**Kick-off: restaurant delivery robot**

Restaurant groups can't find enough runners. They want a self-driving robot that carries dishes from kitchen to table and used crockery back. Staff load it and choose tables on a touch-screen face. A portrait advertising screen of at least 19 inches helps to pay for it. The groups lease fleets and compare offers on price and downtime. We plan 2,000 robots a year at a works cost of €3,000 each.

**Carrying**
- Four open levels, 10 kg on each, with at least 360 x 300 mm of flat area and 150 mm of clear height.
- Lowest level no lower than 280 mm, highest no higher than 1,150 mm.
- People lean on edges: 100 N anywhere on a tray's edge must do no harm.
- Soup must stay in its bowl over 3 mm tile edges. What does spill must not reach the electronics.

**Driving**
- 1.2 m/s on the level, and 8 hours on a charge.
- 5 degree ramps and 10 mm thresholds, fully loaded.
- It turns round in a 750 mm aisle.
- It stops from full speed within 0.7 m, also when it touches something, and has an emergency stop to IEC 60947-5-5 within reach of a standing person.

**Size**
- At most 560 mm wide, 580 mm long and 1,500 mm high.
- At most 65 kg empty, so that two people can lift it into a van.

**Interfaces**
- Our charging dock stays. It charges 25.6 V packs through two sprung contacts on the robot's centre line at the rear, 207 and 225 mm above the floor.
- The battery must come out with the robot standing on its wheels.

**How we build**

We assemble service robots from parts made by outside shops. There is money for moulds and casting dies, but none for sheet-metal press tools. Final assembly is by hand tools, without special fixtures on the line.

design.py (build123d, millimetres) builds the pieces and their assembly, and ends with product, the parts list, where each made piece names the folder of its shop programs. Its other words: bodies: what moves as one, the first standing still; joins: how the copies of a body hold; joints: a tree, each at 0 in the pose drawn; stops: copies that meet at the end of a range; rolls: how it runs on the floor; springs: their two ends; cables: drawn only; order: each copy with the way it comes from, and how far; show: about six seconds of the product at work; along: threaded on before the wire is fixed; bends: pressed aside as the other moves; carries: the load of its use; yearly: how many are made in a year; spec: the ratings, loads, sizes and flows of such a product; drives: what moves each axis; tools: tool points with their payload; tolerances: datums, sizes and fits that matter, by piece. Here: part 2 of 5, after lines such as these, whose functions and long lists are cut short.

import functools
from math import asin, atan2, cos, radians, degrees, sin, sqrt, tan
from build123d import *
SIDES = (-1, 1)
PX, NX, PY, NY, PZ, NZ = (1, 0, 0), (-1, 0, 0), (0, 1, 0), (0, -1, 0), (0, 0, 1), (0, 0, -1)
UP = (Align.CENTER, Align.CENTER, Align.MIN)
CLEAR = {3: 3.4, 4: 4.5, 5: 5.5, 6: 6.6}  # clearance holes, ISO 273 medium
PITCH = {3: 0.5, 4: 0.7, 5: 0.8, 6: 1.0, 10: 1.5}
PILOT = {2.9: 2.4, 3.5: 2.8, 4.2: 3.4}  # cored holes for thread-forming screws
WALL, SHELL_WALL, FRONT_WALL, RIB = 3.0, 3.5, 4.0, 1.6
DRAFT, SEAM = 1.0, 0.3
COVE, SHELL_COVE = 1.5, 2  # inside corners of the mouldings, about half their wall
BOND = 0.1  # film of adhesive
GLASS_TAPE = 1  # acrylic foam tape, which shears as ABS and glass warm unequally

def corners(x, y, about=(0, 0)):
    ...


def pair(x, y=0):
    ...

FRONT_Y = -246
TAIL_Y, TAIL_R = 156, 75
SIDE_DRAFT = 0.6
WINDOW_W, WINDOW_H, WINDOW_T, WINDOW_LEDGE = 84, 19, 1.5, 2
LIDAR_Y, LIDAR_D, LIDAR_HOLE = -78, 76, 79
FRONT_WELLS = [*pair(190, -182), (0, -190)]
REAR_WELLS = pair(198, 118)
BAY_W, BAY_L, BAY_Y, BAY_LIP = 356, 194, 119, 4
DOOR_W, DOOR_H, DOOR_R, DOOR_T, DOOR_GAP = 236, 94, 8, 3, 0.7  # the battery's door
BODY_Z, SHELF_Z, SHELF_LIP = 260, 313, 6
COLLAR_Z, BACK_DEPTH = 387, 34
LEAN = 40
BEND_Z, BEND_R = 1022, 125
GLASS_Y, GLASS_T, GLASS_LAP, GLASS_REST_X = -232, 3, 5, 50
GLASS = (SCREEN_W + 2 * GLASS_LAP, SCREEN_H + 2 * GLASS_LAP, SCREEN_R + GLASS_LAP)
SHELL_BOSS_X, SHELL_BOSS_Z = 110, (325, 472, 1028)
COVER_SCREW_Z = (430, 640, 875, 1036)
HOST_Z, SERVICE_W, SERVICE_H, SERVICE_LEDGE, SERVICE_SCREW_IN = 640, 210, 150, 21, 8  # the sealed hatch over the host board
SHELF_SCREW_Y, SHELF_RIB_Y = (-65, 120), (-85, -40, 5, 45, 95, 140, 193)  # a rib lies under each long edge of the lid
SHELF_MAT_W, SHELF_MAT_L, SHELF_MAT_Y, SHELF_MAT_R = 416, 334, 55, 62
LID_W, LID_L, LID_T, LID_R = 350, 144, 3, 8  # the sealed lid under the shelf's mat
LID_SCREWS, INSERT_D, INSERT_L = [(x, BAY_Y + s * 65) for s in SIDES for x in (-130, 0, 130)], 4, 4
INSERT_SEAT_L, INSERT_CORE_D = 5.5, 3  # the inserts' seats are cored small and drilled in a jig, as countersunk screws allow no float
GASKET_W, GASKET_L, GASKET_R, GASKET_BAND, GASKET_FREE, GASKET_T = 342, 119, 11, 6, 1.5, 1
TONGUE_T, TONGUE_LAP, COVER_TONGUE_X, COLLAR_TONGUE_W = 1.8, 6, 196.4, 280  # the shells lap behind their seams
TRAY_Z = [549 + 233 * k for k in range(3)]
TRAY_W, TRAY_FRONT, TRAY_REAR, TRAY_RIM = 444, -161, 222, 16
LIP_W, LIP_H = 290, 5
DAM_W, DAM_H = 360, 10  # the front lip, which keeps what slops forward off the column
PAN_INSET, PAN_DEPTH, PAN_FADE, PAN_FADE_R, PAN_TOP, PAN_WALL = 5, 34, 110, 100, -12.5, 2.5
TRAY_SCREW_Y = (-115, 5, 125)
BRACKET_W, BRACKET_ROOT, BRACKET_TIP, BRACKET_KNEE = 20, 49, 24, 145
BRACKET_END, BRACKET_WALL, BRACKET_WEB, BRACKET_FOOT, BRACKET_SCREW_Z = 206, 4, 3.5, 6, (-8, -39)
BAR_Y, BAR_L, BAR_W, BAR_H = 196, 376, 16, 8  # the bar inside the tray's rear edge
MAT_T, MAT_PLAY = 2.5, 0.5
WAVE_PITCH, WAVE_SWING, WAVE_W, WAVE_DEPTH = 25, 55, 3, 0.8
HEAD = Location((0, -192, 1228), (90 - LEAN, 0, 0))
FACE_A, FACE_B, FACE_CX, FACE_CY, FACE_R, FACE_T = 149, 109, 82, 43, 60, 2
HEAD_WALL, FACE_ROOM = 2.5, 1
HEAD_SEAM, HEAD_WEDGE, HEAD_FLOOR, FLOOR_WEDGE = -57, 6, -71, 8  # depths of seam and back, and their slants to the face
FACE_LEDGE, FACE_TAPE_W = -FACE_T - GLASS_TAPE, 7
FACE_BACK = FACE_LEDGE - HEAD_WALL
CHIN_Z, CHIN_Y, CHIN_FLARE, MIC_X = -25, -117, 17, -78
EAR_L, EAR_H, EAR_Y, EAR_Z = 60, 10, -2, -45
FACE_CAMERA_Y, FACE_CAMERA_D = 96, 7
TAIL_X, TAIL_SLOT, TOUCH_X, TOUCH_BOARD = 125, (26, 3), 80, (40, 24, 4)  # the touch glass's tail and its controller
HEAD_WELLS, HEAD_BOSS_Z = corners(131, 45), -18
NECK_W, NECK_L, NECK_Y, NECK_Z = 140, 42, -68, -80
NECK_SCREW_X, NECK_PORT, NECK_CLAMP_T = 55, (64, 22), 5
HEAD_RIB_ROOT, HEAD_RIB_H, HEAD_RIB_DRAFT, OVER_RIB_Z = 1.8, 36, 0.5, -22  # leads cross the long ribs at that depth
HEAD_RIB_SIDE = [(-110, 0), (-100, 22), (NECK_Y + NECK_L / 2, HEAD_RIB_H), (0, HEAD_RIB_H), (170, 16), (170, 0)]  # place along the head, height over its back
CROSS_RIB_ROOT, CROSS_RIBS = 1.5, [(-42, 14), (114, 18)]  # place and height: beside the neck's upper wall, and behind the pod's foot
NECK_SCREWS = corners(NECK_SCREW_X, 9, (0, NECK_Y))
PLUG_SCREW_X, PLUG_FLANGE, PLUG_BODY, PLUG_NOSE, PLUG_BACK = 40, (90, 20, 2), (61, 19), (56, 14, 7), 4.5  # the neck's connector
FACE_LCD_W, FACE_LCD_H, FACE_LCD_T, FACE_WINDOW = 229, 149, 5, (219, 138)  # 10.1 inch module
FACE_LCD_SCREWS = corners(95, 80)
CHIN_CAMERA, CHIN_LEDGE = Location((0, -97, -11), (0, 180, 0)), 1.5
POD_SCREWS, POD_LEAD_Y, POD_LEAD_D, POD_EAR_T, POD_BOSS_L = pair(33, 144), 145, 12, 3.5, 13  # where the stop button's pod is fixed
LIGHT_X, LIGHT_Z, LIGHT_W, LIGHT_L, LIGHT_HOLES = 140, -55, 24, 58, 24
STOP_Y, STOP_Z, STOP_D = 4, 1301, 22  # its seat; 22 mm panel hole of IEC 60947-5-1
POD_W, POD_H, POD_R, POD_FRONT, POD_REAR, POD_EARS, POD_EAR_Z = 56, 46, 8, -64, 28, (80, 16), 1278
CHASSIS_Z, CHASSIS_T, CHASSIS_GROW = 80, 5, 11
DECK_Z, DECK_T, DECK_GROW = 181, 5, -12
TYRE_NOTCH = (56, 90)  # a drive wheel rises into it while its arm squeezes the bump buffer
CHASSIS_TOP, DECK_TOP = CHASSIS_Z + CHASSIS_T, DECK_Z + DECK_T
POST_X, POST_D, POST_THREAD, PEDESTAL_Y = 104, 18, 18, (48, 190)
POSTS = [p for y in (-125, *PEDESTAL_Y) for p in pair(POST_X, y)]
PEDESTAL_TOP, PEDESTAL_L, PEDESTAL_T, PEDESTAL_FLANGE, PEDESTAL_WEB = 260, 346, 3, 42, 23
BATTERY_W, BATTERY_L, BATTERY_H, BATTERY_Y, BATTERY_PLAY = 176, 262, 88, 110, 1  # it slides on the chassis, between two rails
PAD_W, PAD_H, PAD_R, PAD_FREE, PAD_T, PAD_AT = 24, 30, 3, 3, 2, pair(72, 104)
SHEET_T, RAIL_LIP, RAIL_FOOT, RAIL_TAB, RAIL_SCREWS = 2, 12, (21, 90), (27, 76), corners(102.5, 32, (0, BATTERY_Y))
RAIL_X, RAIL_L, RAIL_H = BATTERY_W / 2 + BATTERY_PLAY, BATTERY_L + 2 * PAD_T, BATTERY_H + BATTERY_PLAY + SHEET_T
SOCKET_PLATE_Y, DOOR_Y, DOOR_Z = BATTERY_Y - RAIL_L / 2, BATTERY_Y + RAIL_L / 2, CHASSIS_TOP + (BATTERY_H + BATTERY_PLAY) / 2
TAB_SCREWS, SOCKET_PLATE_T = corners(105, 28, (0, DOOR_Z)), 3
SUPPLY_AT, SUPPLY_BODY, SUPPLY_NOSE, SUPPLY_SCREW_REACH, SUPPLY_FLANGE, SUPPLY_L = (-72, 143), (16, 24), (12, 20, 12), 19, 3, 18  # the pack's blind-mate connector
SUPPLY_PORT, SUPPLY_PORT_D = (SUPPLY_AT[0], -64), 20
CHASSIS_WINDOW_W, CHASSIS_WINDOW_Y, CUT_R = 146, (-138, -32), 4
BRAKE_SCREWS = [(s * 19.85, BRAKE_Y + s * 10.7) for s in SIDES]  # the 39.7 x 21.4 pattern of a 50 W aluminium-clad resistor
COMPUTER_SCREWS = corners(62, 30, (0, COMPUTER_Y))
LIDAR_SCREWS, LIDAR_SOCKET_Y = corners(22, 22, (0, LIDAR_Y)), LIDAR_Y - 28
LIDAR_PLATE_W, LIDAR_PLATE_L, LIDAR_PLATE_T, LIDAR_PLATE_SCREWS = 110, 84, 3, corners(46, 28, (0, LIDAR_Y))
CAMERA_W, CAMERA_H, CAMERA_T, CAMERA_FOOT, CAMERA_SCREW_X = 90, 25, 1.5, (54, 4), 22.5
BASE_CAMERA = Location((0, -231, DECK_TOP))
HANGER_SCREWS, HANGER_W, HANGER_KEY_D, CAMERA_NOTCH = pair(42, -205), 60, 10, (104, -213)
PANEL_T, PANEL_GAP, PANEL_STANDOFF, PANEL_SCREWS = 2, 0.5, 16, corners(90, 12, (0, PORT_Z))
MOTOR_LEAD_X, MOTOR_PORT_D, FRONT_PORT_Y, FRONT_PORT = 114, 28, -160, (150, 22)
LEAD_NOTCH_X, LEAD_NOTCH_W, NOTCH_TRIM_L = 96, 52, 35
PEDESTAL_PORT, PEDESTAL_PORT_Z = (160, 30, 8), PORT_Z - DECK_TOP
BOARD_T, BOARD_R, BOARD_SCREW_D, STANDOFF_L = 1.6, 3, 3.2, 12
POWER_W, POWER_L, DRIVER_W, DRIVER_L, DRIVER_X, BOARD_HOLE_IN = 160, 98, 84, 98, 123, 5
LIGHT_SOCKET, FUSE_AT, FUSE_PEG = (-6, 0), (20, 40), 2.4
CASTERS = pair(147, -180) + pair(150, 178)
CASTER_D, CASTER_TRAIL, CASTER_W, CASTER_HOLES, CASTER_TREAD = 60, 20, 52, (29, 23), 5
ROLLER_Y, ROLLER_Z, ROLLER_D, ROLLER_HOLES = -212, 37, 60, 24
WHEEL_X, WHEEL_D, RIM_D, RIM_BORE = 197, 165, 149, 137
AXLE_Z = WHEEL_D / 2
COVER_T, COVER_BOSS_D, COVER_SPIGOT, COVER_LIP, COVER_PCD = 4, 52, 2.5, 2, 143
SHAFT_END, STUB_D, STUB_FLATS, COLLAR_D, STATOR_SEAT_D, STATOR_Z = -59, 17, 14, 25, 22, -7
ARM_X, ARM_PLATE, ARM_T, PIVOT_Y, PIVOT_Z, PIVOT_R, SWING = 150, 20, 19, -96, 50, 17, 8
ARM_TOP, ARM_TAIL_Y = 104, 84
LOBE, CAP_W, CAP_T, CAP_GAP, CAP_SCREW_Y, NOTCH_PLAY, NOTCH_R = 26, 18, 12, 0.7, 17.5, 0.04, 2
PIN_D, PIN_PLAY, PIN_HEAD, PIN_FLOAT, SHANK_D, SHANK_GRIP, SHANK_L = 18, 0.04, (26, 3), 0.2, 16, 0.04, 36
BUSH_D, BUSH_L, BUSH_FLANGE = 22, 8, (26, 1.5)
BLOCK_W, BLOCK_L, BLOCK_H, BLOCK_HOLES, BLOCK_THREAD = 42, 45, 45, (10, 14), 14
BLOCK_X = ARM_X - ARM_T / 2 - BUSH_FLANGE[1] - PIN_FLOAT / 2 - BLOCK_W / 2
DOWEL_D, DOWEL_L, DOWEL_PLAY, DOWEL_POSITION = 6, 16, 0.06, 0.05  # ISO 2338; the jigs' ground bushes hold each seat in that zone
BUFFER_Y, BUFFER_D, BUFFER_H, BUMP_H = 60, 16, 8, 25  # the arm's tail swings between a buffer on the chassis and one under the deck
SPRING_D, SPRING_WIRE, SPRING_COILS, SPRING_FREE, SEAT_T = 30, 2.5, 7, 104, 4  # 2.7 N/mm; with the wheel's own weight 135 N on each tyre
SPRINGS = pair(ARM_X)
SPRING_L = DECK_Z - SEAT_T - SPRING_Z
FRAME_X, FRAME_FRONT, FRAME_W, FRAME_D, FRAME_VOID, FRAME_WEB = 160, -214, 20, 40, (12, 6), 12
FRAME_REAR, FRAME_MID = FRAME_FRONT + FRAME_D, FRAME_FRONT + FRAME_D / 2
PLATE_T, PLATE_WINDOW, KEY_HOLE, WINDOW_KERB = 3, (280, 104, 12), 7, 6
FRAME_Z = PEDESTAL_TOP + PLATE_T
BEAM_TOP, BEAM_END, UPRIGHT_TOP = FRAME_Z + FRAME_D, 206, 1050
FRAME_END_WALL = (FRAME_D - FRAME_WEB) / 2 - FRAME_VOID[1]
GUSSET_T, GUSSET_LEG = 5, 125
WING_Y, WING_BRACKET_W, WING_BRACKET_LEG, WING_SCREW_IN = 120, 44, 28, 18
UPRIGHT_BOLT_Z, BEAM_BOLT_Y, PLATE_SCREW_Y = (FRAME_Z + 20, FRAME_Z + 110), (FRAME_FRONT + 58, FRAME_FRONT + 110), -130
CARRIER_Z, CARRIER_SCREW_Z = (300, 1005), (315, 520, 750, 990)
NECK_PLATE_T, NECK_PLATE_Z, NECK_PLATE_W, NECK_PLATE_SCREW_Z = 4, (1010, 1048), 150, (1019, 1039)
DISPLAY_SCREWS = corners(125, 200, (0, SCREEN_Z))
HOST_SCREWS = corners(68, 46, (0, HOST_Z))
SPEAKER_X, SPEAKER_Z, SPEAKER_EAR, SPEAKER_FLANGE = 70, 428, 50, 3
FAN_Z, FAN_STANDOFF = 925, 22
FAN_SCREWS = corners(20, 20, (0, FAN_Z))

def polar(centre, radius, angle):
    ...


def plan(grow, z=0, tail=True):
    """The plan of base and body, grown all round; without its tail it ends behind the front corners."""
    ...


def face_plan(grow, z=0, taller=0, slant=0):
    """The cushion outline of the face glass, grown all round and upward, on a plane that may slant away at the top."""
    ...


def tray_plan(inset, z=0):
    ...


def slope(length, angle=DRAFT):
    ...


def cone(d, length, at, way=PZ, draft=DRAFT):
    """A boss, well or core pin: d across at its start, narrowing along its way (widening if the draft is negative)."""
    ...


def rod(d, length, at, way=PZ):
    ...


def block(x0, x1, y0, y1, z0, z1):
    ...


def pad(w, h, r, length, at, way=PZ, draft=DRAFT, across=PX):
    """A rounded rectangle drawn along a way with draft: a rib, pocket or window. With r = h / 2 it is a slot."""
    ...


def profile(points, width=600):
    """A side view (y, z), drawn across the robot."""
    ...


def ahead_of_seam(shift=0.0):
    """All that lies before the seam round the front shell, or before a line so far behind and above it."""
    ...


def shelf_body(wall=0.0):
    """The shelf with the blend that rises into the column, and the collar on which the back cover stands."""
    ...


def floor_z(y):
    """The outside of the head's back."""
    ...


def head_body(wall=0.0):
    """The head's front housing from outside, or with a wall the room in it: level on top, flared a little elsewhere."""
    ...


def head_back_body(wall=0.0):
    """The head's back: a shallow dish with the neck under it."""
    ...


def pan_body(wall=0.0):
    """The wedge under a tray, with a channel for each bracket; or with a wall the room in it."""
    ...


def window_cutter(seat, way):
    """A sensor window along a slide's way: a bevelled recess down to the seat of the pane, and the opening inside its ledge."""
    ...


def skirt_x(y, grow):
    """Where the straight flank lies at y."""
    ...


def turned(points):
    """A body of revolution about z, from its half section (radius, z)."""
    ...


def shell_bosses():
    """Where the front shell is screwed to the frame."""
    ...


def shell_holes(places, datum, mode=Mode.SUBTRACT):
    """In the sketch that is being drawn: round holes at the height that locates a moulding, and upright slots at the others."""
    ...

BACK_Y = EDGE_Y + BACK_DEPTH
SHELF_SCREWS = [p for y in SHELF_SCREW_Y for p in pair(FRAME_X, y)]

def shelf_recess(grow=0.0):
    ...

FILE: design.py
LID_Z = SHELF_Z - MAT_T - LID_T
LID_FLOOR = LID_Z - GASKET_T
SHELF_SEATS = [(x, y, LID_FLOOR if abs(y - BAY_Y) < LID_L / 2 else SHELF_Z - MAT_T) for x, y in SHELF_SCREWS]


def lid_recess(grow=0.0):
    return pad(LID_W + 1 + 2 * grow, LID_L + 1 + 2 * grow, LID_R + grow, LID_T + GASKET_T + (grow - 1 if grow else 1), (0, BAY_Y, LID_FLOOR - grow), PZ, -2)


def shelf_tongues():
    """They hang inside the front shell's wings and rise inside the back cover: they line up the seams, and spills don't run straight in."""
    outer, top, low, back = FRONT_WALL + SEAM, SHELF_Z - WALL + 1, SHELF_Z - SHELF_LIP - TONGUE_LAP, BACK_Y
    with BuildPart() as part:
        add(extrude(plan(-WALL + 1, top), amount=top - low, dir=NZ, mode=Mode.PRIVATE))
        add(ahead_of_seam(SEAM), mode=Mode.SUBTRACT)
        loft([plan(-outer - slope(top - z), z) for z in (low, top)], ruled=True)
        loft([plan(-outer - TONGUE_T + slope(top - z), z) for z in (low, top)], ruled=True, mode=Mode.SUBTRACT)
        add(pad(500, TAIL_Y + 100, 0, top - low, (0, (TAIL_Y - 130) / 2, top), NZ), mode=Mode.INTERSECT)
        tongue_y = back - SHELL_WALL - SEAM - TONGUE_T / 2
        add([pad(COLLAR_TONGUE_W, TONGUE_T, 0, TONGUE_LAP, (0, tongue_y, COLLAR_Z)), pad(COLLAR_TONGUE_W, 2 * TONGUE_T, 0, 2, (0, tongue_y + TONGUE_T / 2, COLLAR_Z), NZ)])
    return part.part


def make_shelf(drilled=True):
    under, (window_w, window_l, window_r) = SHELF_Z - MAT_T - WALL + 1, PLATE_WINDOW
    with BuildPart() as part:
        add(shelf_body())
        add(ahead_of_seam(SEAM), mode=Mode.SUBTRACT)
        split(bisect_by=Plane.XY.offset(COLLAR_Z), keep=Keep.BOTTOM)
        add(shelf_body(WALL), mode=Mode.SUBTRACT)
        add([shelf_recess(WALL), lid_recess(WALL), shelf_tongues()])
        # Ribs that span from beam to beam and lie on them
        for y in SHELF_RIB_Y:
            add(pad(SHELF_MAT_W + (10 if y < TAIL_Y else -30), 2.3, 0, SHELF_Z - 2 - BEAM_TOP, (0, y, SHELF_Z - 2), NZ, 0.6))
            if abs(y - BAY_Y) > window_l / 2:
                add(pad(2 * FRAME_X - FRAME_W - 14, 2.2, 0, 30, (0, y, under), NZ, 0.6))
        for x in (-75, 0, 75):
            add(pad(2, SHELF_RIB_Y[-1] - SHELF_RIB_Y[0], 0, 22, (x, (SHELF_RIB_Y[0] + SHELF_RIB_Y[-1]) / 2, under), NZ, 0.6))
        add([cone(11, under - BEAM_TOP, (x, y, under), NZ, 3) for x, y in SHELF_SCREWS])
        add([cone(2 * INSERT_D + 0.5, INSERT_SEAT_L + 3, (x, y, LID_FLOOR), NZ) for x, y in LID_SCREWS])
        add([shelf_recess(), lid_recess()], mode=Mode.SUBTRACT)
        # Under the lid: the way to fuses, plugs and boards, and a seat for each of the lid's screws
        add(pad(window_w, window_l, window_r, 30, (0, BAY_Y, LID_FLOOR), NZ, -0.6), mode=Mode.SUBTRACT)
        add([cone(2 * INSERT_D, GASKET_T, (x, y, LID_FLOOR)) for x, y in LID_SCREWS])
        add([rod(INSERT_D if drilled else INSERT_CORE_D, INSERT_SEAT_L, (x, y, LID_Z), NZ) for x, y in LID_SCREWS], mode=Mode.SUBTRACT)
        if drilled:
            add([Solid.make_cone(INSERT_D / 2, 0, 0.3 * INSERT_D, Plane((x, y, LID_Z - INSERT_SEAT_L), z_dir=NZ)) for x, y in LID_SCREWS], mode=Mode.SUBTRACT)
        add([rod(KEY_HOLE, 10, (x, y, LID_Z), NZ) for x, y in KEY_HOLES], mode=Mode.SUBTRACT)
        with Locations(*SHELF_SEATS):
            CounterSinkHole(CLEAR[4] / 2, 4.5, 10, 90)
    return part.part


def make_shelf_lid():
    with BuildPart() as part:
        with BuildSketch():
            RectangleRounded(LID_W, LID_L, LID_R)
        extrude(amount=LID_T)
        with Locations(*[(x, y - BAY_Y, LID_T) for x, y in LID_SCREWS]):
            CounterSinkHole(CLEAR[3] / 2, HEADS["ISO10642"][3][0] / 2, counter_sink_angle=90)
    return part.part


def foam_frame(w, h, r, band, thickness):
    with BuildPart() as part:
        with BuildSketch():
            RectangleRounded(w, h, r)
            RectangleRounded(w - 2 * band, h - 2 * band, r - band, mode=Mode.SUBTRACT)
        extrude(amount=thickness)
    return part.part


def make_lid_gasket():
    """Closed-cell foam; the lid's screws squeeze it by a third."""
    return foam_frame(GASKET_W, GASKET_L, GASKET_R, GASKET_BAND, GASKET_FREE)


def make_screen_tape():
    return foam_frame(*GLASS, GLASS_LAP, GLASS_TAPE)


# ---------------------------------------------------------------- trays

TRAY_SCREWS, BAR_SCREWS = [p for y in TRAY_SCREW_Y for p in pair(FRAME_X, y)], pair(FRAME_X, BAR_Y)


def pan_z(y):
    return -PAN_DEPTH + (PAN_DEPTH - TRAY_RIM - 0.5) * min((y - TRAY_FRONT) / (PAN_FADE - TRAY_FRONT), 1)


def make_tray():
    under, seat = -MAT_T - WALL, PAN_WALL - TRAY_RIM
    with BuildPart() as ribs:
        for y in range(-115, 200, 60):
            add(pad(TRAY_W, 1.8, 0, 6.5, (0, y, under + 1), NZ, 0.6))
            add(pad(2 * FRAME_X - 36, 1.8, 0, under + 1 - (pan_z(y) + PAN_WALL + 1.5), (0, y, under + 1), NZ, 0.6))
        for x in range(-FRAME_X, FRAME_X + 1, 40):
            add(pad(1.6, 420, 0, 7.4, (x, 30, under + 1), NZ, 0.6))
        add([cone(7.4, under + 1 - seat, (x, y, under + 1), NZ) for x, y in TRAY_SCREWS])
        add(pad(BAR_L + 2, BAR_W + 1, 0, 10, (0, BAR_Y, under + 1), NZ, -1), mode=Mode.SUBTRACT)
        extrude(tray_plan(WALL / 2), amount=-40, mode=Mode.INTERSECT)
    with BuildPart() as part:
        loft([tray_plan(0, -TRAY_RIM), tray_plan(slope(TRAY_RIM), 0)], ruled=True)
        fillet(part.edges().group_by(Axis.Z)[-1], 1)
        loft([tray_plan(WALL - slope(1), -TRAY_RIM - 1), tray_plan(WALL + slope(TRAY_RIM + under), under)], ruled=True, mode=Mode.SUBTRACT)
        fillet(part.faces().filter_by(Plane.XY).sort_by(Axis.Z)[1].edges(), COVE)
        loft([tray_plan(WALL + 0.4, -MAT_T), tray_plan(WALL + 0.1, 1)], ruled=True, mode=Mode.SUBTRACT)
        add(pad(LIP_W, 1.8, 0.9, LIP_H + 1, (0, TRAY_REAR - 2.2, -1), PZ))
        add(pad(DAM_W, 2, 1, DAM_H + 1, (0, TRAY_FRONT + 2.2, -1), PZ))
        add(ribs.part)
        add([cone(PILOT[3.5] + 0.1, under - seat + 0.8, (x, y, seat), PZ, 0.5) for x, y in TRAY_SCREWS], mode=Mode.SUBTRACT)
    return part.part


def make_tray_pan():
    with BuildPart() as part:
        add(pan_body())
        add(pan_body(PAN_WALL), mode=Mode.SUBTRACT)
        with Locations(*TRAY_SCREWS):
            Hole(2)
        with Locations(*BAR_SCREWS):
            Hole(CLEAR[4] / 2)
    return part.part


def make_tray_bar():
    """It spans the tips of both brackets, and bears the tray's rear edge, where people load and lean."""
    with BuildPart() as part:
        Box(BAR_L, BAR_W, BAR_H, align=UP)
        with Locations(*pair(FRAME_X)):
            Hole(2)
    return part.part


def bracket_body(wall=0.0):
    """The cantilever under a tray from outside, or with a wall the channel in it."""
    web, foot = (BRACKET_WEB * wall / BRACKET_WALL, BRACKET_FOOT * wall / BRACKET_WALL)
    front, rear = FRAME_REAR + foot - (0.6 if wall else 3), BRACKET_END - wall
    with BuildPart() as part:
        add(pad(BRACKET_W - 2 * wall, rear - front, 0, BRACKET_ROOT + 1 - TRAY_RIM - web, (0, (front + rear) / 2, -BRACKET_ROOT - 1), PZ, 1.5 if wall else 1))
    return part.part


def under_bracket(rise=0.0):
    return profile([(FRAME_REAR - 60, rise - BRACKET_ROOT), (FRAME_REAR + 12, rise - BRACKET_ROOT), (BRACKET_KNEE, rise - BRACKET_TIP), (BRACKET_END + 60, rise - BRACKET_TIP), (BRACKET_END + 60, -120), (FRAME_REAR - 60, -120)])


def make_tray_bracket():
    with BuildPart() as part:
        add(bracket_body())
        add(pad(BRACKET_W - 1.4, 2 * BRACKET_FOOT, 0, TRAY_RIM + 1, (0, FRAME_REAR, -TRAY_RIM - 1), PZ, 1))
        add([bracket_body(BRACKET_WALL), under_bracket(), block(-20, 20, FRAME_REAR - 20, FRAME_REAR, -60, 5)], mode=Mode.SUBTRACT)
        for z in BRACKET_SCREW_Z:  # square seats for the screw heads
            add(block(-5, 5, FRAME_REAR + 1, FRAME_REAR + BRACKET_FOOT, z + (5 if z > -TRAY_RIM else -5), -TRAY_RIM - 1))
        add([cone(d, 6, (0, y, 1 - TRAY_RIM), NZ, 2) for d, places in ((4.2, TRAY_SCREW_Y), (4.8, [BAR_Y])) for y in places], mode=Mode.SUBTRACT)
        add([cone(CLEAR[5] + 0.4, 9, (0, FRAME_REAR - 1, z), PY, 1.5) for z in BRACKET_SCREW_Z], mode=Mode.SUBTRACT)
    return part.part


def mat(outline, centre_y, length):
    """A silicone mat with waves that run from front to back."""
    with BuildSketch() as wave:
        with BuildLine():
            for way in SIDES:
                TangentArc((0, 0), (way * WAVE_SWING, way * length / 2), tangent=(way * 2, way * 3))
            offset(amount=WAVE_W / 2)
        make_face()
    with BuildPart() as part:
        extrude(outline, amount=MAT_T, dir=PZ)
        with BuildSketch(Plane.XY.offset(MAT_T)) as waves:
            with Locations((0, centre_y)), GridLocations(WAVE_PITCH, 1, 19, 1):
                add(wave.sketch)
            add(offset(outline, -10, mode=Mode.PRIVATE), mode=Mode.INTERSECT)
        extrude(amount=-WAVE_DEPTH, mode=Mode.SUBTRACT)
    return part.part


def make_tray_mat():
    return mat(tray_plan(WALL + 0.4 + MAT_PLAY), (TRAY_FRONT + TRAY_REAR) / 2, TRAY_REAR - TRAY_FRONT - 40)


def make_shelf_mat():
    with BuildSketch() as outline:
        with Locations((0, SHELF_MAT_Y)):
            RectangleRounded(SHELF_MAT_W - 2 * MAT_PLAY, SHELF_MAT_L - 2 * MAT_PLAY, SHELF_MAT_R - MAT_PLAY)
    return mat(outline.sketch, SHELF_MAT_Y, SHELF_MAT_L - 34)


# ---------------------------------------------------------------- head

CHIN_WINDOW = Plane((0, CHIN_Y, CHIN_Z), x_dir=PX, z_dir=(0, -cos(radians(CHIN_FLARE)), sin(radians(CHIN_FLARE))))
CHIN_FEET = [tuple((CHIN_CAMERA * Pos(x, y)).position) for x, y in pair(*CAMERA_FOOT)]
LIGHT_SCREWS = corners(LIGHT_X, LIGHT_HOLES, (0, EAR_Y))
FACE_LCD_Z = FACE_BACK - BOND - FACE_LCD_T


def head_wells(share=0.0):
    """The screw wells of the head's back, grown by a share of their wall; they end on the housing's bosses."""
    top = HEAD_BOSS_Z - HEAD_WALL * (1 - share)
    return [cone(7.6 + 3.6 * share, top - floor_z(y) + (-HEAD_WALL / 2 if share == 1 else 3), (x, y, top), NZ, -DRAFT) for x, y in HEAD_WELLS]


def ear_slot(side, grow=0.0, draft=-DRAFT):
    return pad(EAR_L + 2 * grow, EAR_H + 2 * grow, EAR_H / 2 + grow, 50, (side * (FACE_A + 6), EAR_Y, EAR_Z), (side, 0, 0), draft, PY)


def mic_slit():
    return pad(12, 3, 1.5, 50, (MIC_X, 6 - FACE_B, CHIN_Z), NY, -0.5, PZ)


def make_head_housing():
    with BuildPart() as behind:
        add(block(-WINDOW_W, WINDOW_W, -2 * FACE_B, 0, HEAD_SEAM, FACE_BACK))
        split(bisect_by=CHIN_WINDOW.offset(-CHIN_LEDGE), keep=Keep.BOTTOM)
        fillet(behind.edges().group_by(Axis.Z)[-1].sort_by(Axis.Y)[0], COVE)
    with BuildPart() as chin:  # a flat pad behind the chin window gives its ledge one thickness all round
        add(pad(WINDOW_W + 14, 30, 0, 34, (0, -FACE_B - 10, FACE_BACK + 0.5), NZ, 2))
        add(head_body(HEAD_WALL / 2), mode=Mode.INTERSECT)
        add(behind.part, mode=Mode.SUBTRACT)
    with BuildPart() as room:
        add(head_body(HEAD_WALL))
        fillet(room.faces().filter_by(Plane.XY)[0].edges(), COVE)
    with BuildPart() as part:
        add(head_body())
        add(room.part, mode=Mode.SUBTRACT)
        extrude(face_plan(FACE_ROOM, 1), amount=1 - FACE_LEDGE, dir=NZ, taper=DRAFT, mode=Mode.SUBTRACT)
        add(chin.part)
        bosses = [(2.9, (x, y, FACE_LCD_Z + 1)) for x, y in FACE_LCD_SCREWS] + [(2.9, at) for at in CHIN_FEET] + [(3.5, (x, y, HEAD_BOSS_Z)) for x, y in HEAD_WELLS]
        for screw, at in bosses:
            add(cone(2 * screw + 0.2, FACE_BACK + 1 - at[2], at, PZ, -DRAFT))
            add(cone(PILOT[screw], 13, at, PZ, 0.5), mode=Mode.SUBTRACT)
        with BuildSketch():
            RectangleRounded(*FACE_WINDOW, 2)
            with Locations((0, FACE_CAMERA_Y)):
                Circle(FACE_CAMERA_D / 2)
            with Locations((TAIL_X, 0)):
                SlotOverall(*TAIL_SLOT, 90)
        extrude(amount=FACE_BACK - 1, mode=Mode.SUBTRACT)
        add([window_cutter(CHIN_WINDOW, NY), mic_slit(), *map(ear_slot, SIDES)], mode=Mode.SUBTRACT)
    return part.part


def make_face_tape():
    with BuildPart() as part:
        with BuildSketch():
            add(face_plan(-0.5))
            add(face_plan(-0.5 - FACE_TAPE_W), mode=Mode.SUBTRACT)
        extrude(amount=GLASS_TAPE, dir=PZ)
    return part.part


def rib_section(root, height, slant=0):
    """A drafted rib with a rounded root, on a foot that lies in the head's wall and slants with it."""
    with BuildSketch() as sketch:
        Trapezoid(2 * HEAD_WALL, 2 * HEAD_WALL, 90 - DRAFT, rotation=slant, align=(Align.CENTER, Align.MAX))
        with Locations((0, -HEAD_WALL / 2)):
            Trapezoid(root, height, 90 - HEAD_RIB_DRAFT, align=(Align.CENTER, Align.MIN))
        fillet(sketch.vertices().sort_by_distance((0, 0))[:2], HEAD_WALL / 2)
    return sketch.sketch


def make_head_back():
    with BuildPart() as ribs:  # they carry a blow on the stop button from the pod and the top rim to the neck's side walls
        with BuildSketch(Plane(Location((NECK_W / 2, 0, HEAD_FLOOR + HEAD_WALL), (90 - FLOOR_WEDGE, 0, 0)))):
            add(rib_section(HEAD_RIB_ROOT, HEAD_RIB_H))
        extrude(amount=2 * FACE_B, both=True)
        add(profile([(y, floor_z(y) + height) for y, height in HEAD_RIB_SIDE]), mode=Mode.INTERSECT)
        mirror(about=Plane.YZ)
        for y, height in CROSS_RIBS:
            with BuildSketch(Plane.YZ), Locations((y, floor_z(y) + HEAD_WALL)):
                add(rib_section(CROSS_RIB_ROOT, height, -FLOOR_WEDGE))
            extrude(amount=NECK_W / 2, both=True)
        add(head_back_body(HEAD_WALL / 2).fuse(head_body(HEAD_WALL)), mode=Mode.INTERSECT)
    with BuildPart() as part:
        add(head_back_body())
        add(head_back_body(HEAD_WALL), mode=Mode.SUBTRACT)
        add(ribs.part)
        add(head_wells(1))
        add([*head_wells(), *(rod(4, 5, (x, y, HEAD_BOSS_Z + 1), NZ) for x, y in HEAD_WELLS)], mode=Mode.SUBTRACT)
        for x, y in LIGHT_SCREWS:
            depth = LIGHT_Z - floor_z(y)
            add(cone(6, depth - 1.2, (x, y, LIGHT_Z), NZ, -DRAFT))
            add(cone(PILOT[2.9] + 0.1, depth - HEAD_WALL, (x, y, LIGHT_Z), NZ, 0.5), mode=Mode.SUBTRACT)
        with BuildSketch(Plane.XY.offset(NECK_Z - 1)):
            with Locations(*NECK_SCREWS):
                Circle(CLEAR[4] / 2)
            with Locations((0, NECK_Y)):
                SlotOverall(*NECK_PORT)
        extrude(amount=HEAD_WALL + 2, mode=Mode.SUBTRACT)
        for x, y in POD_SCREWS:
            add(cone(7.4, POD_BOSS_L - 1.2, (x, y, floor_z(y) + 1.2)))
            add(cone(PILOT[3.5] + 0.1, POD_BOSS_L - 1, (x, y, floor_z(y) - 1), PZ, 0.5), mode=Mode.SUBTRACT)
        add(rod(POD_LEAD_D, HEAD_WALL + 4, (0, POD_LEAD_Y, floor_z(POD_LEAD_Y) - 2)), mode=Mode.SUBTRACT)
    return part.part


STOP = Location((0, STOP_Y, STOP_Z), (-DRAFT, 0, 0))
POD_SEAT_Z = floor_z(POD_SCREWS[0][1]) - POD_EAR_T
HEAD_SEAM_PLANE = Plane(HEAD * Location((0, 0, HEAD_SEAM - 2 * SEAM), (-HEAD_WEDGE, 0, 0)))


def pod_body(wall=0.0):
    """The stop button's pod from outside, or with a wall the room in it; both run on into the head."""
    middle = STOP_Z + slope(STOP_Y - POD_FRONT) - POD_H / 2
    with BuildPart() as part:
        add(pad(POD_W - 2 * wall, POD_H - 2 * wall, POD_R - wall, POD_REAR - wall - POD_FRONT, (0, POD_FRONT, middle), PY))
        fillet(part.edges().group_by(Axis.Y)[-1], POD_R - 2 - wall)
    return part.part


def make_stop_pod(drilled=True):
    """It is closed but for its mouth, which lies on the head's back; an ear on each side takes a screw."""
    with BuildPart() as part:
        add(pad(*POD_EARS, 3, POD_REAR - POD_FRONT, (0, POD_FRONT, POD_EAR_Z), PY))
        split(bisect_by=Plane(HEAD * Pos(0, 0, POD_SEAT_Z)), keep=Keep.TOP)
        add(pod_body())
        add([pod_body(HEAD_WALL), HEAD * head_back_body()], mode=Mode.SUBTRACT)
        split(bisect_by=HEAD_SEAM_PLANE, keep=Keep.BOTTOM)
        if drilled:
            add(STOP * rod(STOP_D + 0.5, HEAD_WALL + 2, (0, 0, 1), NZ), mode=Mode.SUBTRACT)
            add([HEAD * rod(4, POD_EAR_T + 2, (x, y, POD_SEAT_Z - 1)) for x, y in POD_SCREWS], mode=Mode.SUBTRACT)
    return part.part


def make_ear_lens_right():
    with BuildPart() as flange:
        add(ear_slot(1, 2, 0))
        add(head_body(HEAD_WALL + BOND), mode=Mode.INTERSECT)
    with BuildPart() as part:
        add(ear_slot(1, -0.05, DRAFT))
        add(head_body(), mode=Mode.INTERSECT)
        add(flange.part)
        add(head_body(HEAD_WALL + 1.4), mode=Mode.SUBTRACT)
    return part.part


def make_ear_lens_left():
    with BuildPart() as part:
        add(mirror(make_ear_lens_right(), Plane.YZ, mode=Mode.PRIVATE))
    return part.part

# ---------------------------------------------------------------- chassis and frame


def folded(points, t):
    """The section of a bent sheet from the corners of its middle line; every inside radius is one thickness."""
    line = [Vector(p) for p in points]
    normals = [Vector(0, 0, 1).cross((b - a).normalized()) for a, b in zip(line, line[1:])]
    mitres = [normals[0], *((a + b) / (1 + a.dot(b)) for a, b in zip(normals, normals[1:])), normals[-1]]
    with BuildSketch() as sketch:
        with BuildLine():
            Polyline([p + m * t / 2 for p, m in zip(line, mitres)] + [p - m * t / 2 for p, m in zip(line, mitres)][::-1], close=True)
        make_face()
        for p, m, a, b in zip(line[1:], mitres[1:], normals, normals[1:]):
            inward = m * (t / 2 if a.cross(b).Z > 0 else -t / 2)
            fillet(sketch.vertices().sort_by_distance(p + inward)[0], t)
            fillet(sketch.vertices().sort_by_distance(p - inward)[0], 2 * t)
    return sketch.sketch


def circles(d, places):
    """Round holes in the sketch that is being drawn."""
    with Locations(*places):
        Circle(d / 2, mode=Mode.SUBTRACT)


CASTER_SCREWS = [p for at in CASTERS for p in corners(*CASTER_HOLES, at)]
ROLLER_SCREWS = pair(ROLLER_HOLES, ROLLER_Y)
BLOCK_SCREWS = [p for at in pair(BLOCK_X, PIVOT_Y) for p in corners(*BLOCK_HOLES, at)]
DOWELS = corners(BLOCK_X, BLOCK_HOLES[1], (0, PIVOT_Y))
SUPPLY_SCREWS = [(SUPPLY_AT[0], SUPPLY_AT[1] + s * SUPPLY_SCREW_REACH) for s in SIDES]
BUFFERS = pair(ARM_X, BUFFER_Y)
BOARD_Y = BAY_Y
POWER_HOLES = corners(POWER_W / 2 - BOARD_HOLE_IN, POWER_L / 2 - BOARD_HOLE_IN) + [(0, 0)]
DRIVER_HOLES = corners(DRIVER_W / 2 - BOARD_HOLE_IN, DRIVER_L / 2 - BOARD_HOLE_IN)
BOARD_SCREWS = [(x, BOARD_Y + y) for x, y in POWER_HOLES] + [(s * DRIVER_X + x, BOARD_Y + y) for s in SIDES for x, y in DRIVER_HOLES]
HIDDEN_BOARD_Y = [y for x, y in BOARD_SCREWS if x == FRAME_X]  # a key reaches these screws through shelf, beam and plate
KEY_HOLES = [p for y in HIDDEN_BOARD_Y for p in pair(FRAME_X, y)]
FRAME_BOLTS = [p for y in PEDESTAL_Y for p in pair(FRAME_X, y)]
STANDOFF_D, CLINCH_D, RAIL_NUT_D = 4.2, 8.7, 5.4


def make_chassis():
    with BuildPart() as part:
        with BuildSketch() as sketch:
            add(plan(CHASSIS_GROW))
            # Computer, lidar and base camera come down through this window
            with Locations((0, sum(CHASSIS_WINDOW_Y) / 2)):
                RectangleRounded(CHASSIS_WINDOW_W, CHASSIS_WINDOW_Y[1] - CHASSIS_WINDOW_Y[0], 2, mode=Mode.SUBTRACT)
            # Each side is cut away for the tyre, the arm and the motor's leads; the nose for the glow strip's lead
            for s in SIDES:
                for x, y0, y1 in ((ARM_X + 14, -94, 94), (ARM_X - 13, -94, BUFFER_Y - 12), (LEAD_NOTCH_X, -LEAD_NOTCH_W / 2, LEAD_NOTCH_W / 2)):
                    with Locations((s * (x + 75), (y0 + y1) / 2)):
                        Rectangle(150, y1 - y0, mode=Mode.SUBTRACT)
            with Locations((0, FRONT_Y - CHASSIS_GROW)):
                Rectangle(44, 26, mode=Mode.SUBTRACT)
            fillet([v for v in sketch.vertices() if abs(v.Y) < 100 and abs(v.X) > RAIL_X or v.Y < -240 and abs(v.X) < 30], CUT_R)
            circles(CLEAR[6], POSTS + BLOCK_SCREWS)
            circles(DOWEL_D + DOWEL_PLAY, DOWELS)
            circles(CLEAR[4], COMPUTER_SCREWS)
            circles(HANGER_KEY_D, HANGER_SCREWS)  # a key reaches the base camera's screws
            circles(5, CASTER_SCREWS + ROLLER_SCREWS + BUFFERS + RAIL_SCREWS)
        extrude(amount=CHASSIS_T)
    return part.part


def make_deck():
    with BuildPart() as part:
        with BuildSketch():
            add(plan(DECK_GROW))
            with Locations((0, CAMERA_NOTCH[1] - 20)):
                RectangleRounded(CAMERA_NOTCH[0], 40, CUT_R, mode=Mode.SUBTRACT)
            with Locations(*pair(WHEEL_X)):
                RectangleRounded(*TYRE_NOTCH, CUT_R, mode=Mode.SUBTRACT)
            circles(CLEAR[6], POSTS)
            circles(LIDAR_HOLE, [(0, LIDAR_Y)])
            circles(STANDOFF_D, BOARD_SCREWS)
            circles(4, SPRINGS + LIDAR_PLATE_SCREWS)
            circles(5, BUFFERS)
            circles(3, FRONT_WELLS + REAR_WELLS + HANGER_SCREWS + BRAKE_SCREWS)
            # Ways for the leads
            circles(MOTOR_PORT_D, pair(MOTOR_LEAD_X))
            with Locations((0, FRONT_PORT_Y)):
                SlotOverall(*FRONT_PORT, mode=Mode.SUBTRACT)
            circles(SUPPLY_PORT_D, [SUPPLY_PORT])
        extrude(amount=DECK_T)
    return part.part


def make_lidar_plate():
    """It is screwed under the deck, and brings the lidar down with it."""
    with BuildPart() as part:
        with BuildSketch():
            with Locations((0, LIDAR_Y)):
                RectangleRounded(LIDAR_PLATE_W, LIDAR_PLATE_L, 6)
            with Locations((0, LIDAR_SOCKET_Y)):
                RectangleRounded(18, 12, 2, mode=Mode.SUBTRACT)
            circles(CLEAR[3], LIDAR_SCREWS)
            circles(CLEAR[4], LIDAR_PLATE_SCREWS)
        extrude(amount=LIDAR_PLATE_T)
    return part.part


POST_L = DECK_Z - CHASSIS_TOP


def make_post():
    with BuildPart() as part:
        Cylinder(POST_D / 2, POST_L, align=UP)
        chamfer(part.edges().filter_by(GeomType.CIRCLE), 0.5)
        for z, way in ((0, PZ), (POST_L, NZ)):
            add([rod(6, POST_THREAD, (0, 0, z), way), rod(5, POST_THREAD + 3, (0, 0, z), way)], mode=Mode.SUBTRACT)
    return part.part


PEDESTAL_H = PEDESTAL_TOP - DECK_TOP


def make_pedestal():
    """A channel across the deck, from the posts up to the shelf's beams; y = 0 is the line of its bolts."""
    t, web, tip = PEDESTAL_T, -PEDESTAL_WEB + PEDESTAL_T / 2, PEDESTAL_FLANGE - PEDESTAL_WEB
    with BuildPart() as part:
        extrude(Plane.YZ * folded([(tip, t / 2), (web, t / 2), (web, PEDESTAL_H - t / 2), (tip, PEDESTAL_H - t / 2)], t), amount=PEDESTAL_L / 2, both=True)
        with BuildSketch():
            with Locations(*pair(POST_X)):
                Circle(CLEAR[6] / 2)
        extrude(amount=t, mode=Mode.SUBTRACT)
        with BuildSketch(Plane.XY.offset(PEDESTAL_H)):
            with Locations(*pair(POST_X)):
                Circle(6)  # for the driver
            with Locations(*pair(FRAME_X)):
                Circle(CLINCH_D / 2)
        extrude(amount=-t, mode=Mode.SUBTRACT)
        with BuildSketch(Plane.XZ.offset(PEDESTAL_WEB)):
            with Locations((0, PEDESTAL_PORT_Z)):
                RectangleRounded(*PEDESTAL_PORT)
            with Locations(*pair(MOTOR_LEAD_X, PEDESTAL_PORT_Z)):
                Circle(MOTOR_PORT_D / 2)
            with Locations(*[(x, z - DECK_TOP) for x, z in PANEL_SCREWS]):
                Circle(STANDOFF_D / 2)
        extrude(amount=-t, mode=Mode.SUBTRACT)
    return part.part


def make_battery_rail():
    """A wall beside the battery, at x = 0, with a lip over it, a foot on the chassis, and a tab at each end for socket plate and door."""
    t, middle, bend, end, level = SHEET_T, SHEET_T / 2, 2 * SHEET_T, (RAIL_L - SHEET_T) / 2, DOOR_Z - CHASSIS_TOP
    with BuildPart() as part:
        extrude(Plane.XZ * folded([(middle, bend), (middle, RAIL_H - middle), (-RAIL_LIP, RAIL_H - middle)], t), amount=RAIL_L / 2 - bend, both=True)
        extrude(Plane.XZ * folded([(RAIL_FOOT[0], middle), (middle, middle), (middle, level)], t), amount=RAIL_FOOT[1] / 2, both=True)
        extrude(Plane.XY.offset(level) * folded([(RAIL_TAB[0], -end), (middle, -end), (middle, end), (RAIL_TAB[0], end)], t), amount=RAIL_TAB[1] / 2, both=True)
        add([rod(CLEAR[5], t, (x - RAIL_X, y - BATTERY_Y, 0)) for x, y in RAIL_SCREWS if x > 0], mode=Mode.SUBTRACT)
        add([rod(RAIL_NUT_D, RAIL_L, (x - RAIL_X, -RAIL_L / 2, z - CHASSIS_TOP), PY) for x, z in TAB_SCREWS if x > 0], mode=Mode.SUBTRACT)
    return part.part


def make_socket_plate():
    """It joins the rails' front ends, stops the battery, and carries the socket into which it slides."""
    with BuildPart() as part:
        with BuildSketch():
            with Locations((0, DOOR_Z)):
                RectangleRounded(2 * (RAIL_X + RAIL_TAB[0]), RAIL_TAB[1] + 4, CUT_R)
            with Locations(SUPPLY_AT):
                RectangleRounded(SUPPLY_BODY[0] + 1, SUPPLY_BODY[1] + 1, 1, mode=Mode.SUBTRACT)
            circles(CLEAR[4], TAB_SCREWS)
            circles(3, SUPPLY_SCREWS)
        extrude(amount=SOCKET_PLATE_T)
    return part.part


def make_battery_door():
    """With its four screws out, the battery is drawn out backward from the standing robot, which isolates it."""
    with BuildPart() as part:
        with BuildSketch():
            RectangleRounded(DOOR_W, DOOR_H, DOOR_R)
            circles(CLEAR[4], [(x, z - DOOR_Z) for x, z in TAB_SCREWS])
        extrude(amount=DOOR_T)
    return part.part


def make_battery_pad():
    """Foam before and behind the battery; the door's screws squeeze it by a third."""
    with BuildPart() as part:
        with BuildSketch():
            RectangleRounded(PAD_W, PAD_H, PAD_R)
        extrude(amount=PAD_FREE)
    return part.part


def make_camera_hanger():
    """An angle behind the base camera. It is screwed under the deck, and brings the camera down with it."""
    t, back, (reach, screw_y) = CAMERA_T, BASE_CAMERA.position.Y + CAMERA_H / 2 + CAMERA_T / 2, HANGER_SCREWS[1]
    with BuildPart() as part:
        extrude(Plane.YZ * folded([(screw_y, t / 2), (back, t / 2), (back, 2 * t + DECK_T + CAMERA_H - 4)], t), amount=HANGER_W / 2, both=True)
        with BuildSketch():
            with Locations((0, screw_y)):
                RectangleRounded(2 * reach + 12, 14, 3)
            circles(CLEAR[3], HANGER_SCREWS)
        extrude(amount=t)
        add([rod(CLEAR[3], 4, (x, back - 2, z), PY) for x, z in pair(CAMERA_SCREW_X, 2 * t + DECK_T + CAMERA_H / 2)], mode=Mode.SUBTRACT)
    return part.part


def make_camera_bracket():
    """An angle under and behind the chin's depth camera, which looks toward -y."""
    t, back = CAMERA_T, CAMERA_H / 2 + CAMERA_T / 2
    with BuildPart() as part:
        extrude(Plane.YZ * folded([(-4, t / 2), (back, t / 2), (back, t + CAMERA_H - 4)], t), amount=CAMERA_FOOT[0] + 7, both=True)
        for s in SIDES:
            add(block(s * 30, s * 70, back - 2.5 * t - 1 + 0.75, back + t, -1, 30), mode=Mode.SUBTRACT)
        with Locations(*pair(*CAMERA_FOOT)):
            Hole(CLEAR[3] / 2)
        add([rod(CLEAR[3], 4, (x, back - 2, z), PY) for x, z in pair(CAMERA_SCREW_X, t + CAMERA_H / 2)], mode=Mode.SUBTRACT)
    return part.part


WING_X = skirt_x(WING_Y, -FRONT_WALL)
WINGS = [Location((s * (WING_X - BOND), WING_Y, FRAME_Z), (0, 0, 90 - s * (90 + SIDE_DRAFT))) for s in SIDES]
WING_SCREWS = [tuple((wing * Pos(-WING_SCREW_IN, 0)).position)[:2] for wing in WINGS]


def make_wing_bracket():
    """An angle that is bonded inside the end of a wing of the front shell, and ties it to the shelf plate."""
    middle = SHEET_T / 2
    with BuildPart() as part:
        extrude(Plane.XZ * folded([(-WING_BRACKET_LEG, middle), (-middle, middle), (-middle, WING_BRACKET_LEG)], SHEET_T), amount=WING_BRACKET_W / 2, both=True)
        with Locations((-WING_SCREW_IN, 0)):
            Hole(CLEAR[3] / 2)
    return part.part


def make_shelf_plate():
    with BuildPart() as part:
        with BuildSketch():
            add(plan(-SHELL_WALL - 1.5))
            circles(CLEAR[6], FRAME_BOLTS)
            circles(CLEAR[5], pair(FRAME_X, PLATE_SCREW_Y))
            circles(3, WING_SCREWS)
            with Locations((0, BAY_Y)):
                RectangleRounded(*PLATE_WINDOW, mode=Mode.SUBTRACT)  # fuses, plugs and boards are changed through it
            circles(KEY_HOLE, KEY_HOLES)
        extrude(amount=PLATE_T)
    return part.part


def frame_section():
    """Outline and two voids of the frame's extrusion, whose end walls and middle web are thick enough to be tapped."""
    c = 0.8
    return [[(sx * (w / 2 - a), y + sy * (h / 2 - b)) for sx, sy, a, b in ((1, -1, c, 0), (1, -1, 0, c), (1, 1, 0, c), (1, 1, c, 0), (-1, 1, c, 0), (-1, 1, 0, c), (-1, -1, 0, c), (-1, -1, c, 0))]
            for w, h, y in ((FRAME_W, FRAME_D, 0), *((*FRAME_VOID, s * (FRAME_WEB + FRAME_VOID[1]) / 2) for s in SIDES))]


def frame_bar(length):
    outline, *voids = frame_section()
    with BuildPart() as part:
        with BuildSketch():
            Polygon(*outline, align=None)
            for void in voids:
                Polygon(*void, align=None, mode=Mode.SUBTRACT)
        extrude(amount=length)
    return part.part


def end_wall_holes(holes):
    """Holes (diameter, side, place along the bar) through one end wall of the extrusion."""
    return [rod(d, FRAME_END_WALL + 1, (0, side * FRAME_D / 2, at), (0, -side, 0)) for d, side, at in holes]


UPRIGHT_L, BEAM_L = UPRIGHT_TOP - FRAME_Z, BEAM_END - FRAME_REAR
BRACKET_SCREWS = [z + dz for z in TRAY_Z for dz in BRACKET_SCREW_Z]
UPRIGHT_TAPS = [(d, side, z - FRAME_Z) for d, side, heights in ((5, -1, CARRIER_SCREW_Z + NECK_PLATE_SCREW_Z), (5, 1, BRACKET_SCREWS), (4, 1, COVER_SCREW_Z)) for z in heights]
BEAM_TAPS = [(5, 1, PLATE_SCREW_Y - FRAME_REAR)] + [(4, -1, y - FRAME_REAR) for y in SHELF_SCREW_Y]
BEAM_BORES = [(d, y - FRAME_REAR, depth) for d, places, depth in ((11, PEDESTAL_Y, FRAME_D - FRAME_END_WALL - FRAME_VOID[1]), (CLEAR[6], PEDESTAL_Y, FRAME_D), (KEY_HOLE, HIDDEN_BOARD_Y, FRAME_D))
              for y in places]  # from above: diameter, place and depth


def make_upright():
    with BuildPart() as part:
        add(frame_bar(UPRIGHT_L))
        add(end_wall_holes(UPRIGHT_TAPS), mode=Mode.SUBTRACT)
        add([rod(6, FRAME_W, (-FRAME_W / 2, 0, z - FRAME_Z), PX) for z in UPRIGHT_BOLT_Z], mode=Mode.SUBTRACT)
    return part.part


def make_beam():
    with BuildPart() as part:
        add(frame_bar(BEAM_L))
        add(end_wall_holes(BEAM_TAPS), mode=Mode.SUBTRACT)
        add([rod(d, depth, (0, -FRAME_D / 2, at), PY) for d, at, depth in BEAM_BORES], mode=Mode.SUBTRACT)
        add([rod(6, FRAME_W, (-FRAME_W / 2, 0, y - FRAME_REAR), PX) for y in BEAM_BOLT_Y], mode=Mode.SUBTRACT)
    return part.part


GUSSET_BOLTS = [(FRAME_MID, z) for z in UPRIGHT_BOLT_Z] + [(y, FRAME_Z + FRAME_D / 2) for y in BEAM_BOLT_Y]


def make_gusset():
    with BuildPart() as part:
        with BuildSketch() as sketch:
            Polygon((1, 1), (GUSSET_LEG, 1), (GUSSET_LEG, FRAME_D - 1), (FRAME_D - 1, FRAME_D - 1), (FRAME_D - 1, GUSSET_LEG), (1, GUSSET_LEG), align=None)
            fillet(sketch.vertices(), 6)
            circles(CLEAR[6], [(y - FRAME_FRONT, z - FRAME_Z) for y, z in GUSSET_BOLTS])
        extrude(amount=GUSSET_T)
    return part.part


CARRIER_SCREWS = [p for z in CARRIER_SCREW_Z for p in pair(FRAME_X, z)]
NECK_PLATE_SCREWS = [p for z in NECK_PLATE_SCREW_Z for p in pair(FRAME_X, z)]
SPEAKER_SCREWS = [(x + s * SPEAKER_EAR, z) for x, z in pair(SPEAKER_X, SPEAKER_Z) for s in SIDES]
DISPLAY_SOCKET_Z = 790


def make_display_carrier():
    """The panel between the uprights: it keeps them square, and carries display, host board, speakers and fan."""
    with BuildPart() as part:
        with BuildSketch():
            with Locations((0, sum(CARRIER_Z) / 2)):
                RectangleRounded(2 * FRAME_X + FRAME_W, CARRIER_Z[1] - CARRIER_Z[0], 4)
            for x, z, w, h in ((0, 365, 180, 60), (0, 535, 210, 70), (0, HOST_Z, 110, 70), (0, 775, 210, 130), *((x, FAN_Z - 10, 64, 110) for x, _ in pair(72))):
                with Locations((x, z)):
                    RectangleRounded(w, h, 12, mode=Mode.SUBTRACT)
            circles(CLEAR[5], CARRIER_SCREWS)
            circles(CLEAR[4], DISPLAY_SCREWS)
            shell_holes([(x, z) for x, _, z in shell_bosses() if z < BEND_Z], SHELL_BOSS_Z[1])
            circles(STANDOFF_D, HOST_SCREWS + FAN_SCREWS + SPEAKER_SCREWS)
        extrude(amount=SHEET_T)
    return part.part


def make_neck_plate():
    """The top cross member, whose tongue bends back to carry the head."""
    t, y = NECK_PLATE_T, FRAME_FRONT - NECK_PLATE_T / 2
    tip = (HEAD * Pos(0, NECK_Y + NECK_L / 2 + 2, NECK_Z - t / 2)).position
    with BuildPart() as part:
        extrude(Plane.YZ * folded([(y, NECK_PLATE_Z[0]), (y, tip.Z - (tip.Y - y) / tan(radians(LEAN))), (tip.Y, tip.Z)], t), amount=NECK_PLATE_W / 2, both=True)
        with BuildSketch(Plane.XZ.offset(-FRAME_FRONT)):
            with Locations((0, sum(NECK_PLATE_Z) / 2)):
                RectangleRounded(2 * FRAME_X + FRAME_W, NECK_PLATE_Z[1] - NECK_PLATE_Z[0], 4)
            circles(CLEAR[5], NECK_PLATE_SCREWS)
            shell_holes([(x, z) for x, _, z in shell_bosses() if z > BEND_Z], SHELL_BOSS_Z[1])
        extrude(amount=t)
        with BuildSketch(Plane(HEAD * Pos(0, 0, NECK_Z))):
            with Locations(*NECK_SCREWS):
                Circle(CLEAR[4] / 2)
            with Locations(*pair(PLUG_SCREW_X, NECK_Y)):
                Circle(1.5)
            with Locations((0, NECK_Y)):
                SlotOverall(*NECK_PORT)
        extrude(amount=-t, mode=Mode.SUBTRACT)
    return part.part


def make_neck_clamp():
    """A tapped plate in the head's neck, which clamps the whole floor of the neck to the neck plate."""
    with BuildPart() as part:
        with BuildSketch():
            RectangleRounded(NECK_W - 10, NECK_L - 10, 6)
            SlotOverall(*NECK_PORT, mode=Mode.SUBTRACT)
            circles(4, [(x, y - NECK_Y) for x, y in NECK_SCREWS])
            circles(3, pair(PLUG_SCREW_X))
        extrude(amount=NECK_CLAMP_T)
    return part.part


def board(w, length, holes):
    with BuildPart() as part:
        with BuildSketch():
            RectangleRounded(w, length, BOARD_R)
            circles(BOARD_SCREW_D, holes)
        extrude(amount=BOARD_T)
    return part.part


def make_power_board():
    with BuildPart() as part:
        add(board(POWER_W, POWER_L, POWER_HOLES))
        with Locations(FUSE_AT):
            Hole(FUSE_PEG / 2)
    return part.part


def make_driver_board():
    return board(DRIVER_W, DRIVER_L, DRIVER_HOLES)


def make_light_board():
    return board(LIGHT_W, LIGHT_L, [(0, s * LIGHT_HOLES) for s in SIDES])


# ---------------------------------------------------------------- suspension

NOTCH_W, NOTCH_Z, LOBE_Z = STUB_D + NOTCH_PLAY, AXLE_Z + STUB_FLATS / 2, AXLE_Z - STUB_FLATS / 2 + CAP_GAP
CAP_THREAD, SEAT_THREAD, NOTCH_STOCK = 15, 8, 0.5


def at_buffer(z, swing):
    """The height of the face of the arm's tail that meets the end of a buffer, at z, after that swing."""
    lever = BUFFER_Y - PIVOT_Y + BUFFER_D / 2 - 0.5
    return PIVOT_Z + (z - PIVOT_Z) * cos(radians(swing)) - lever * sin(radians(swing))


TAIL_Z, TAIL_TOP = at_buffer(CHASSIS_TOP + BUFFER_H, -SWING), at_buffer(DECK_Z - BUMP_H, SWING)


def make_swing_arm(blank=False):
    """In side view: x is the robot's y, y its height. The tail meets a buffer each way. The blank has stock on its faces and in the axle's notch."""
    stock, thick = (NOTCH_STOCK, ARM_PLATE) if blank else (0, ARM_T)
    half, roof, seat = NOTCH_W / 2 - stock, NOTCH_Z - stock, SPRING_D / 2 + 5
    with BuildPart() as part:
        with BuildSketch(Plane.XY.offset((ARM_T - thick) / 2)) as sketch:
            with BuildLine():
                boss = ThreePointArc(*(polar((PIVOT_Y, PIVOT_Z), PIVOT_R, a) for a in (120, 215, 310)))
                Polyline(boss @ 1, (-LOBE - 8, LOBE_Z), (-half, LOBE_Z), (-half, roof), (half, roof), (half, LOBE_Z), (LOBE, LOBE_Z), (LOBE, LOBE_Z + 12), (LOBE + 16, TAIL_Z), (ARM_TAIL_Y, TAIL_Z),
                         (ARM_TAIL_Y, TAIL_TOP), (seat + 18, TAIL_TOP), (seat, ARM_TOP), (-seat - 10, ARM_TOP), boss @ 0)
            make_face()
            fillet([v for v in sketch.vertices() if v.Y > PIVOT_Z + PIVOT_R and abs(v.X) > NOTCH_W], 3)
            fillet([v for v in sketch.vertices() if abs(v.X) < NOTCH_W and abs(v.Y - roof) < 0.01], NOTCH_R)
            circles(BUSH_D, [(PIVOT_Y, PIVOT_Z)])
        extrude(amount=thick, dir=PZ)
        if not blank:
            for size, depth, at, way in arm_threads():
                add([rod(size, depth, at, way), rod(size - PITCH[size], depth + 3 * PITCH[size], at, way)], mode=Mode.SUBTRACT)
    return part.part


def arm_threads():
    """Size, depth, mouth and way of the threads for the axle's cap and the spring's seat."""
    return [*((6, CAP_THREAD, (y, LOBE_Z, ARM_T / 2), PY) for y, _ in pair(CAP_SCREW_Y)), (4, SEAT_THREAD, (0, ARM_TOP, ARM_T / 2), NY)]


def make_axle_cap():
    with BuildPart() as part:
        Box(CAP_W, 2 * LOBE, CAP_T, align=UP)
        with Locations((0, -CAP_SCREW_Y), (0, CAP_SCREW_Y)):
            Hole(CLEAR[6] / 2)
    return part.part


BORE_Z, DOWEL_DEPTH, DRILL_POINT = PIVOT_Z - CHASSIS_Z, DOWEL_L - CHASSIS_T + 3, 0.3 * DOWEL_D


def make_pivot_block():
    """It hangs under the chassis, its top at z = 0; two dowels set the pivot, and with it the wheel, square to the robot."""
    with BuildPart() as part:
        Box(BLOCK_W, BLOCK_L, BLOCK_H, align=(Align.CENTER, Align.CENTER, Align.MAX))
        with Locations(*[Plane((s * BLOCK_W / 2, 0, BORE_Z), z_dir=(s, 0, 0)).location for s in SIDES]):
            CounterSinkHole(SHANK_D / 2, SHANK_D / 2 + 0.5, counter_sink_angle=90)
        for x, y in corners(*BLOCK_HOLES):
            add([rod(6, BLOCK_THREAD, (x, y, 0), NZ), rod(5, BLOCK_THREAD + 3, (x, y, 0), NZ)], mode=Mode.SUBTRACT)
        with Locations(*[(0, s * BLOCK_HOLES[1]) for s in SIDES]):
            add(turned([(0, 0), (0, -DOWEL_DEPTH - DRILL_POINT), (DOWEL_D / 2, -DOWEL_DEPTH), (DOWEL_D / 2, 0)]), mode=Mode.SUBTRACT)
    return part.part


JOURNAL_L, PIN_RELIEF = ARM_T + 2 * BUSH_FLANGE[1] + PIN_FLOAT, 1.2
PIN_L = JOURNAL_L + SHANK_L


def make_pivot_pin():
    """Its shank is pressed into the block up to the shoulder, which leaves the arm its end float."""
    r, shank, (head, thick) = (PIN_D - PIN_PLAY) / 2, (SHANK_D + SHANK_GRIP) / 2, PIN_HEAD
    with BuildPart() as part:
        add(turned([(0, -thick), (head / 2 - 0.5, -thick), (head / 2, 0.5 - thick), (head / 2, 0), (r - 0.4, 0), (r - 0.4, PIN_RELIEF), (r, PIN_RELIEF), (r, JOURNAL_L), (shank - 0.4, JOURNAL_L),
                    (shank - 0.4, JOURNAL_L + PIN_RELIEF), (shank, JOURNAL_L + PIN_RELIEF), (shank, PIN_L - 0.8), (shank - 0.8, PIN_L), (0, PIN_L)]))
    return part.part


SPIGOT_R, SPIGOT_H, SPIGOT_WALL = SPRING_D / 2 - SPRING_WIRE - 0.5, 8, 3.2


def make_spring_seat():
    r = SPIGOT_R
    with BuildPart() as part:
        add(turned([(CLEAR[4] / 2, 0), (SPRING_D / 2 + 1, 0), (SPRING_D / 2 + 0.9, SEAT_T), (r, SEAT_T), (r - 0.2, SEAT_T + SPIGOT_H - 1), (r - 0.9, SEAT_T + SPIGOT_H),
                    (r - SPIGOT_WALL + 0.2, SEAT_T + SPIGOT_H), (r - SPIGOT_WALL, SEAT_T), (CLEAR[4] / 2, SEAT_T)]))
    return part.part


def tube(outside, inside, length, z=0, edge=0.0):
    with BuildPart() as part:
        with BuildSketch(Plane.XY.offset(z)):
            Circle(outside / 2)
            Circle(inside / 2, mode=Mode.SUBTRACT)
        extrude(amount=length)
        if edge:
            chamfer(part.edges().filter_by(GeomType.CIRCLE), edge)
    return part.part


def make_spring():
    return tube(SPRING_D, SPRING_D - 2 * SPRING_WIRE, SPRING_L)


# ---------------------------------------------------------------- hub wheel

COVER_HOLES = [polar((0, 0), COVER_PCD / 2, 30 + 60 * k) for k in range(6)]
COVER_THREAD, CAST_STOCK = 8, 0.5
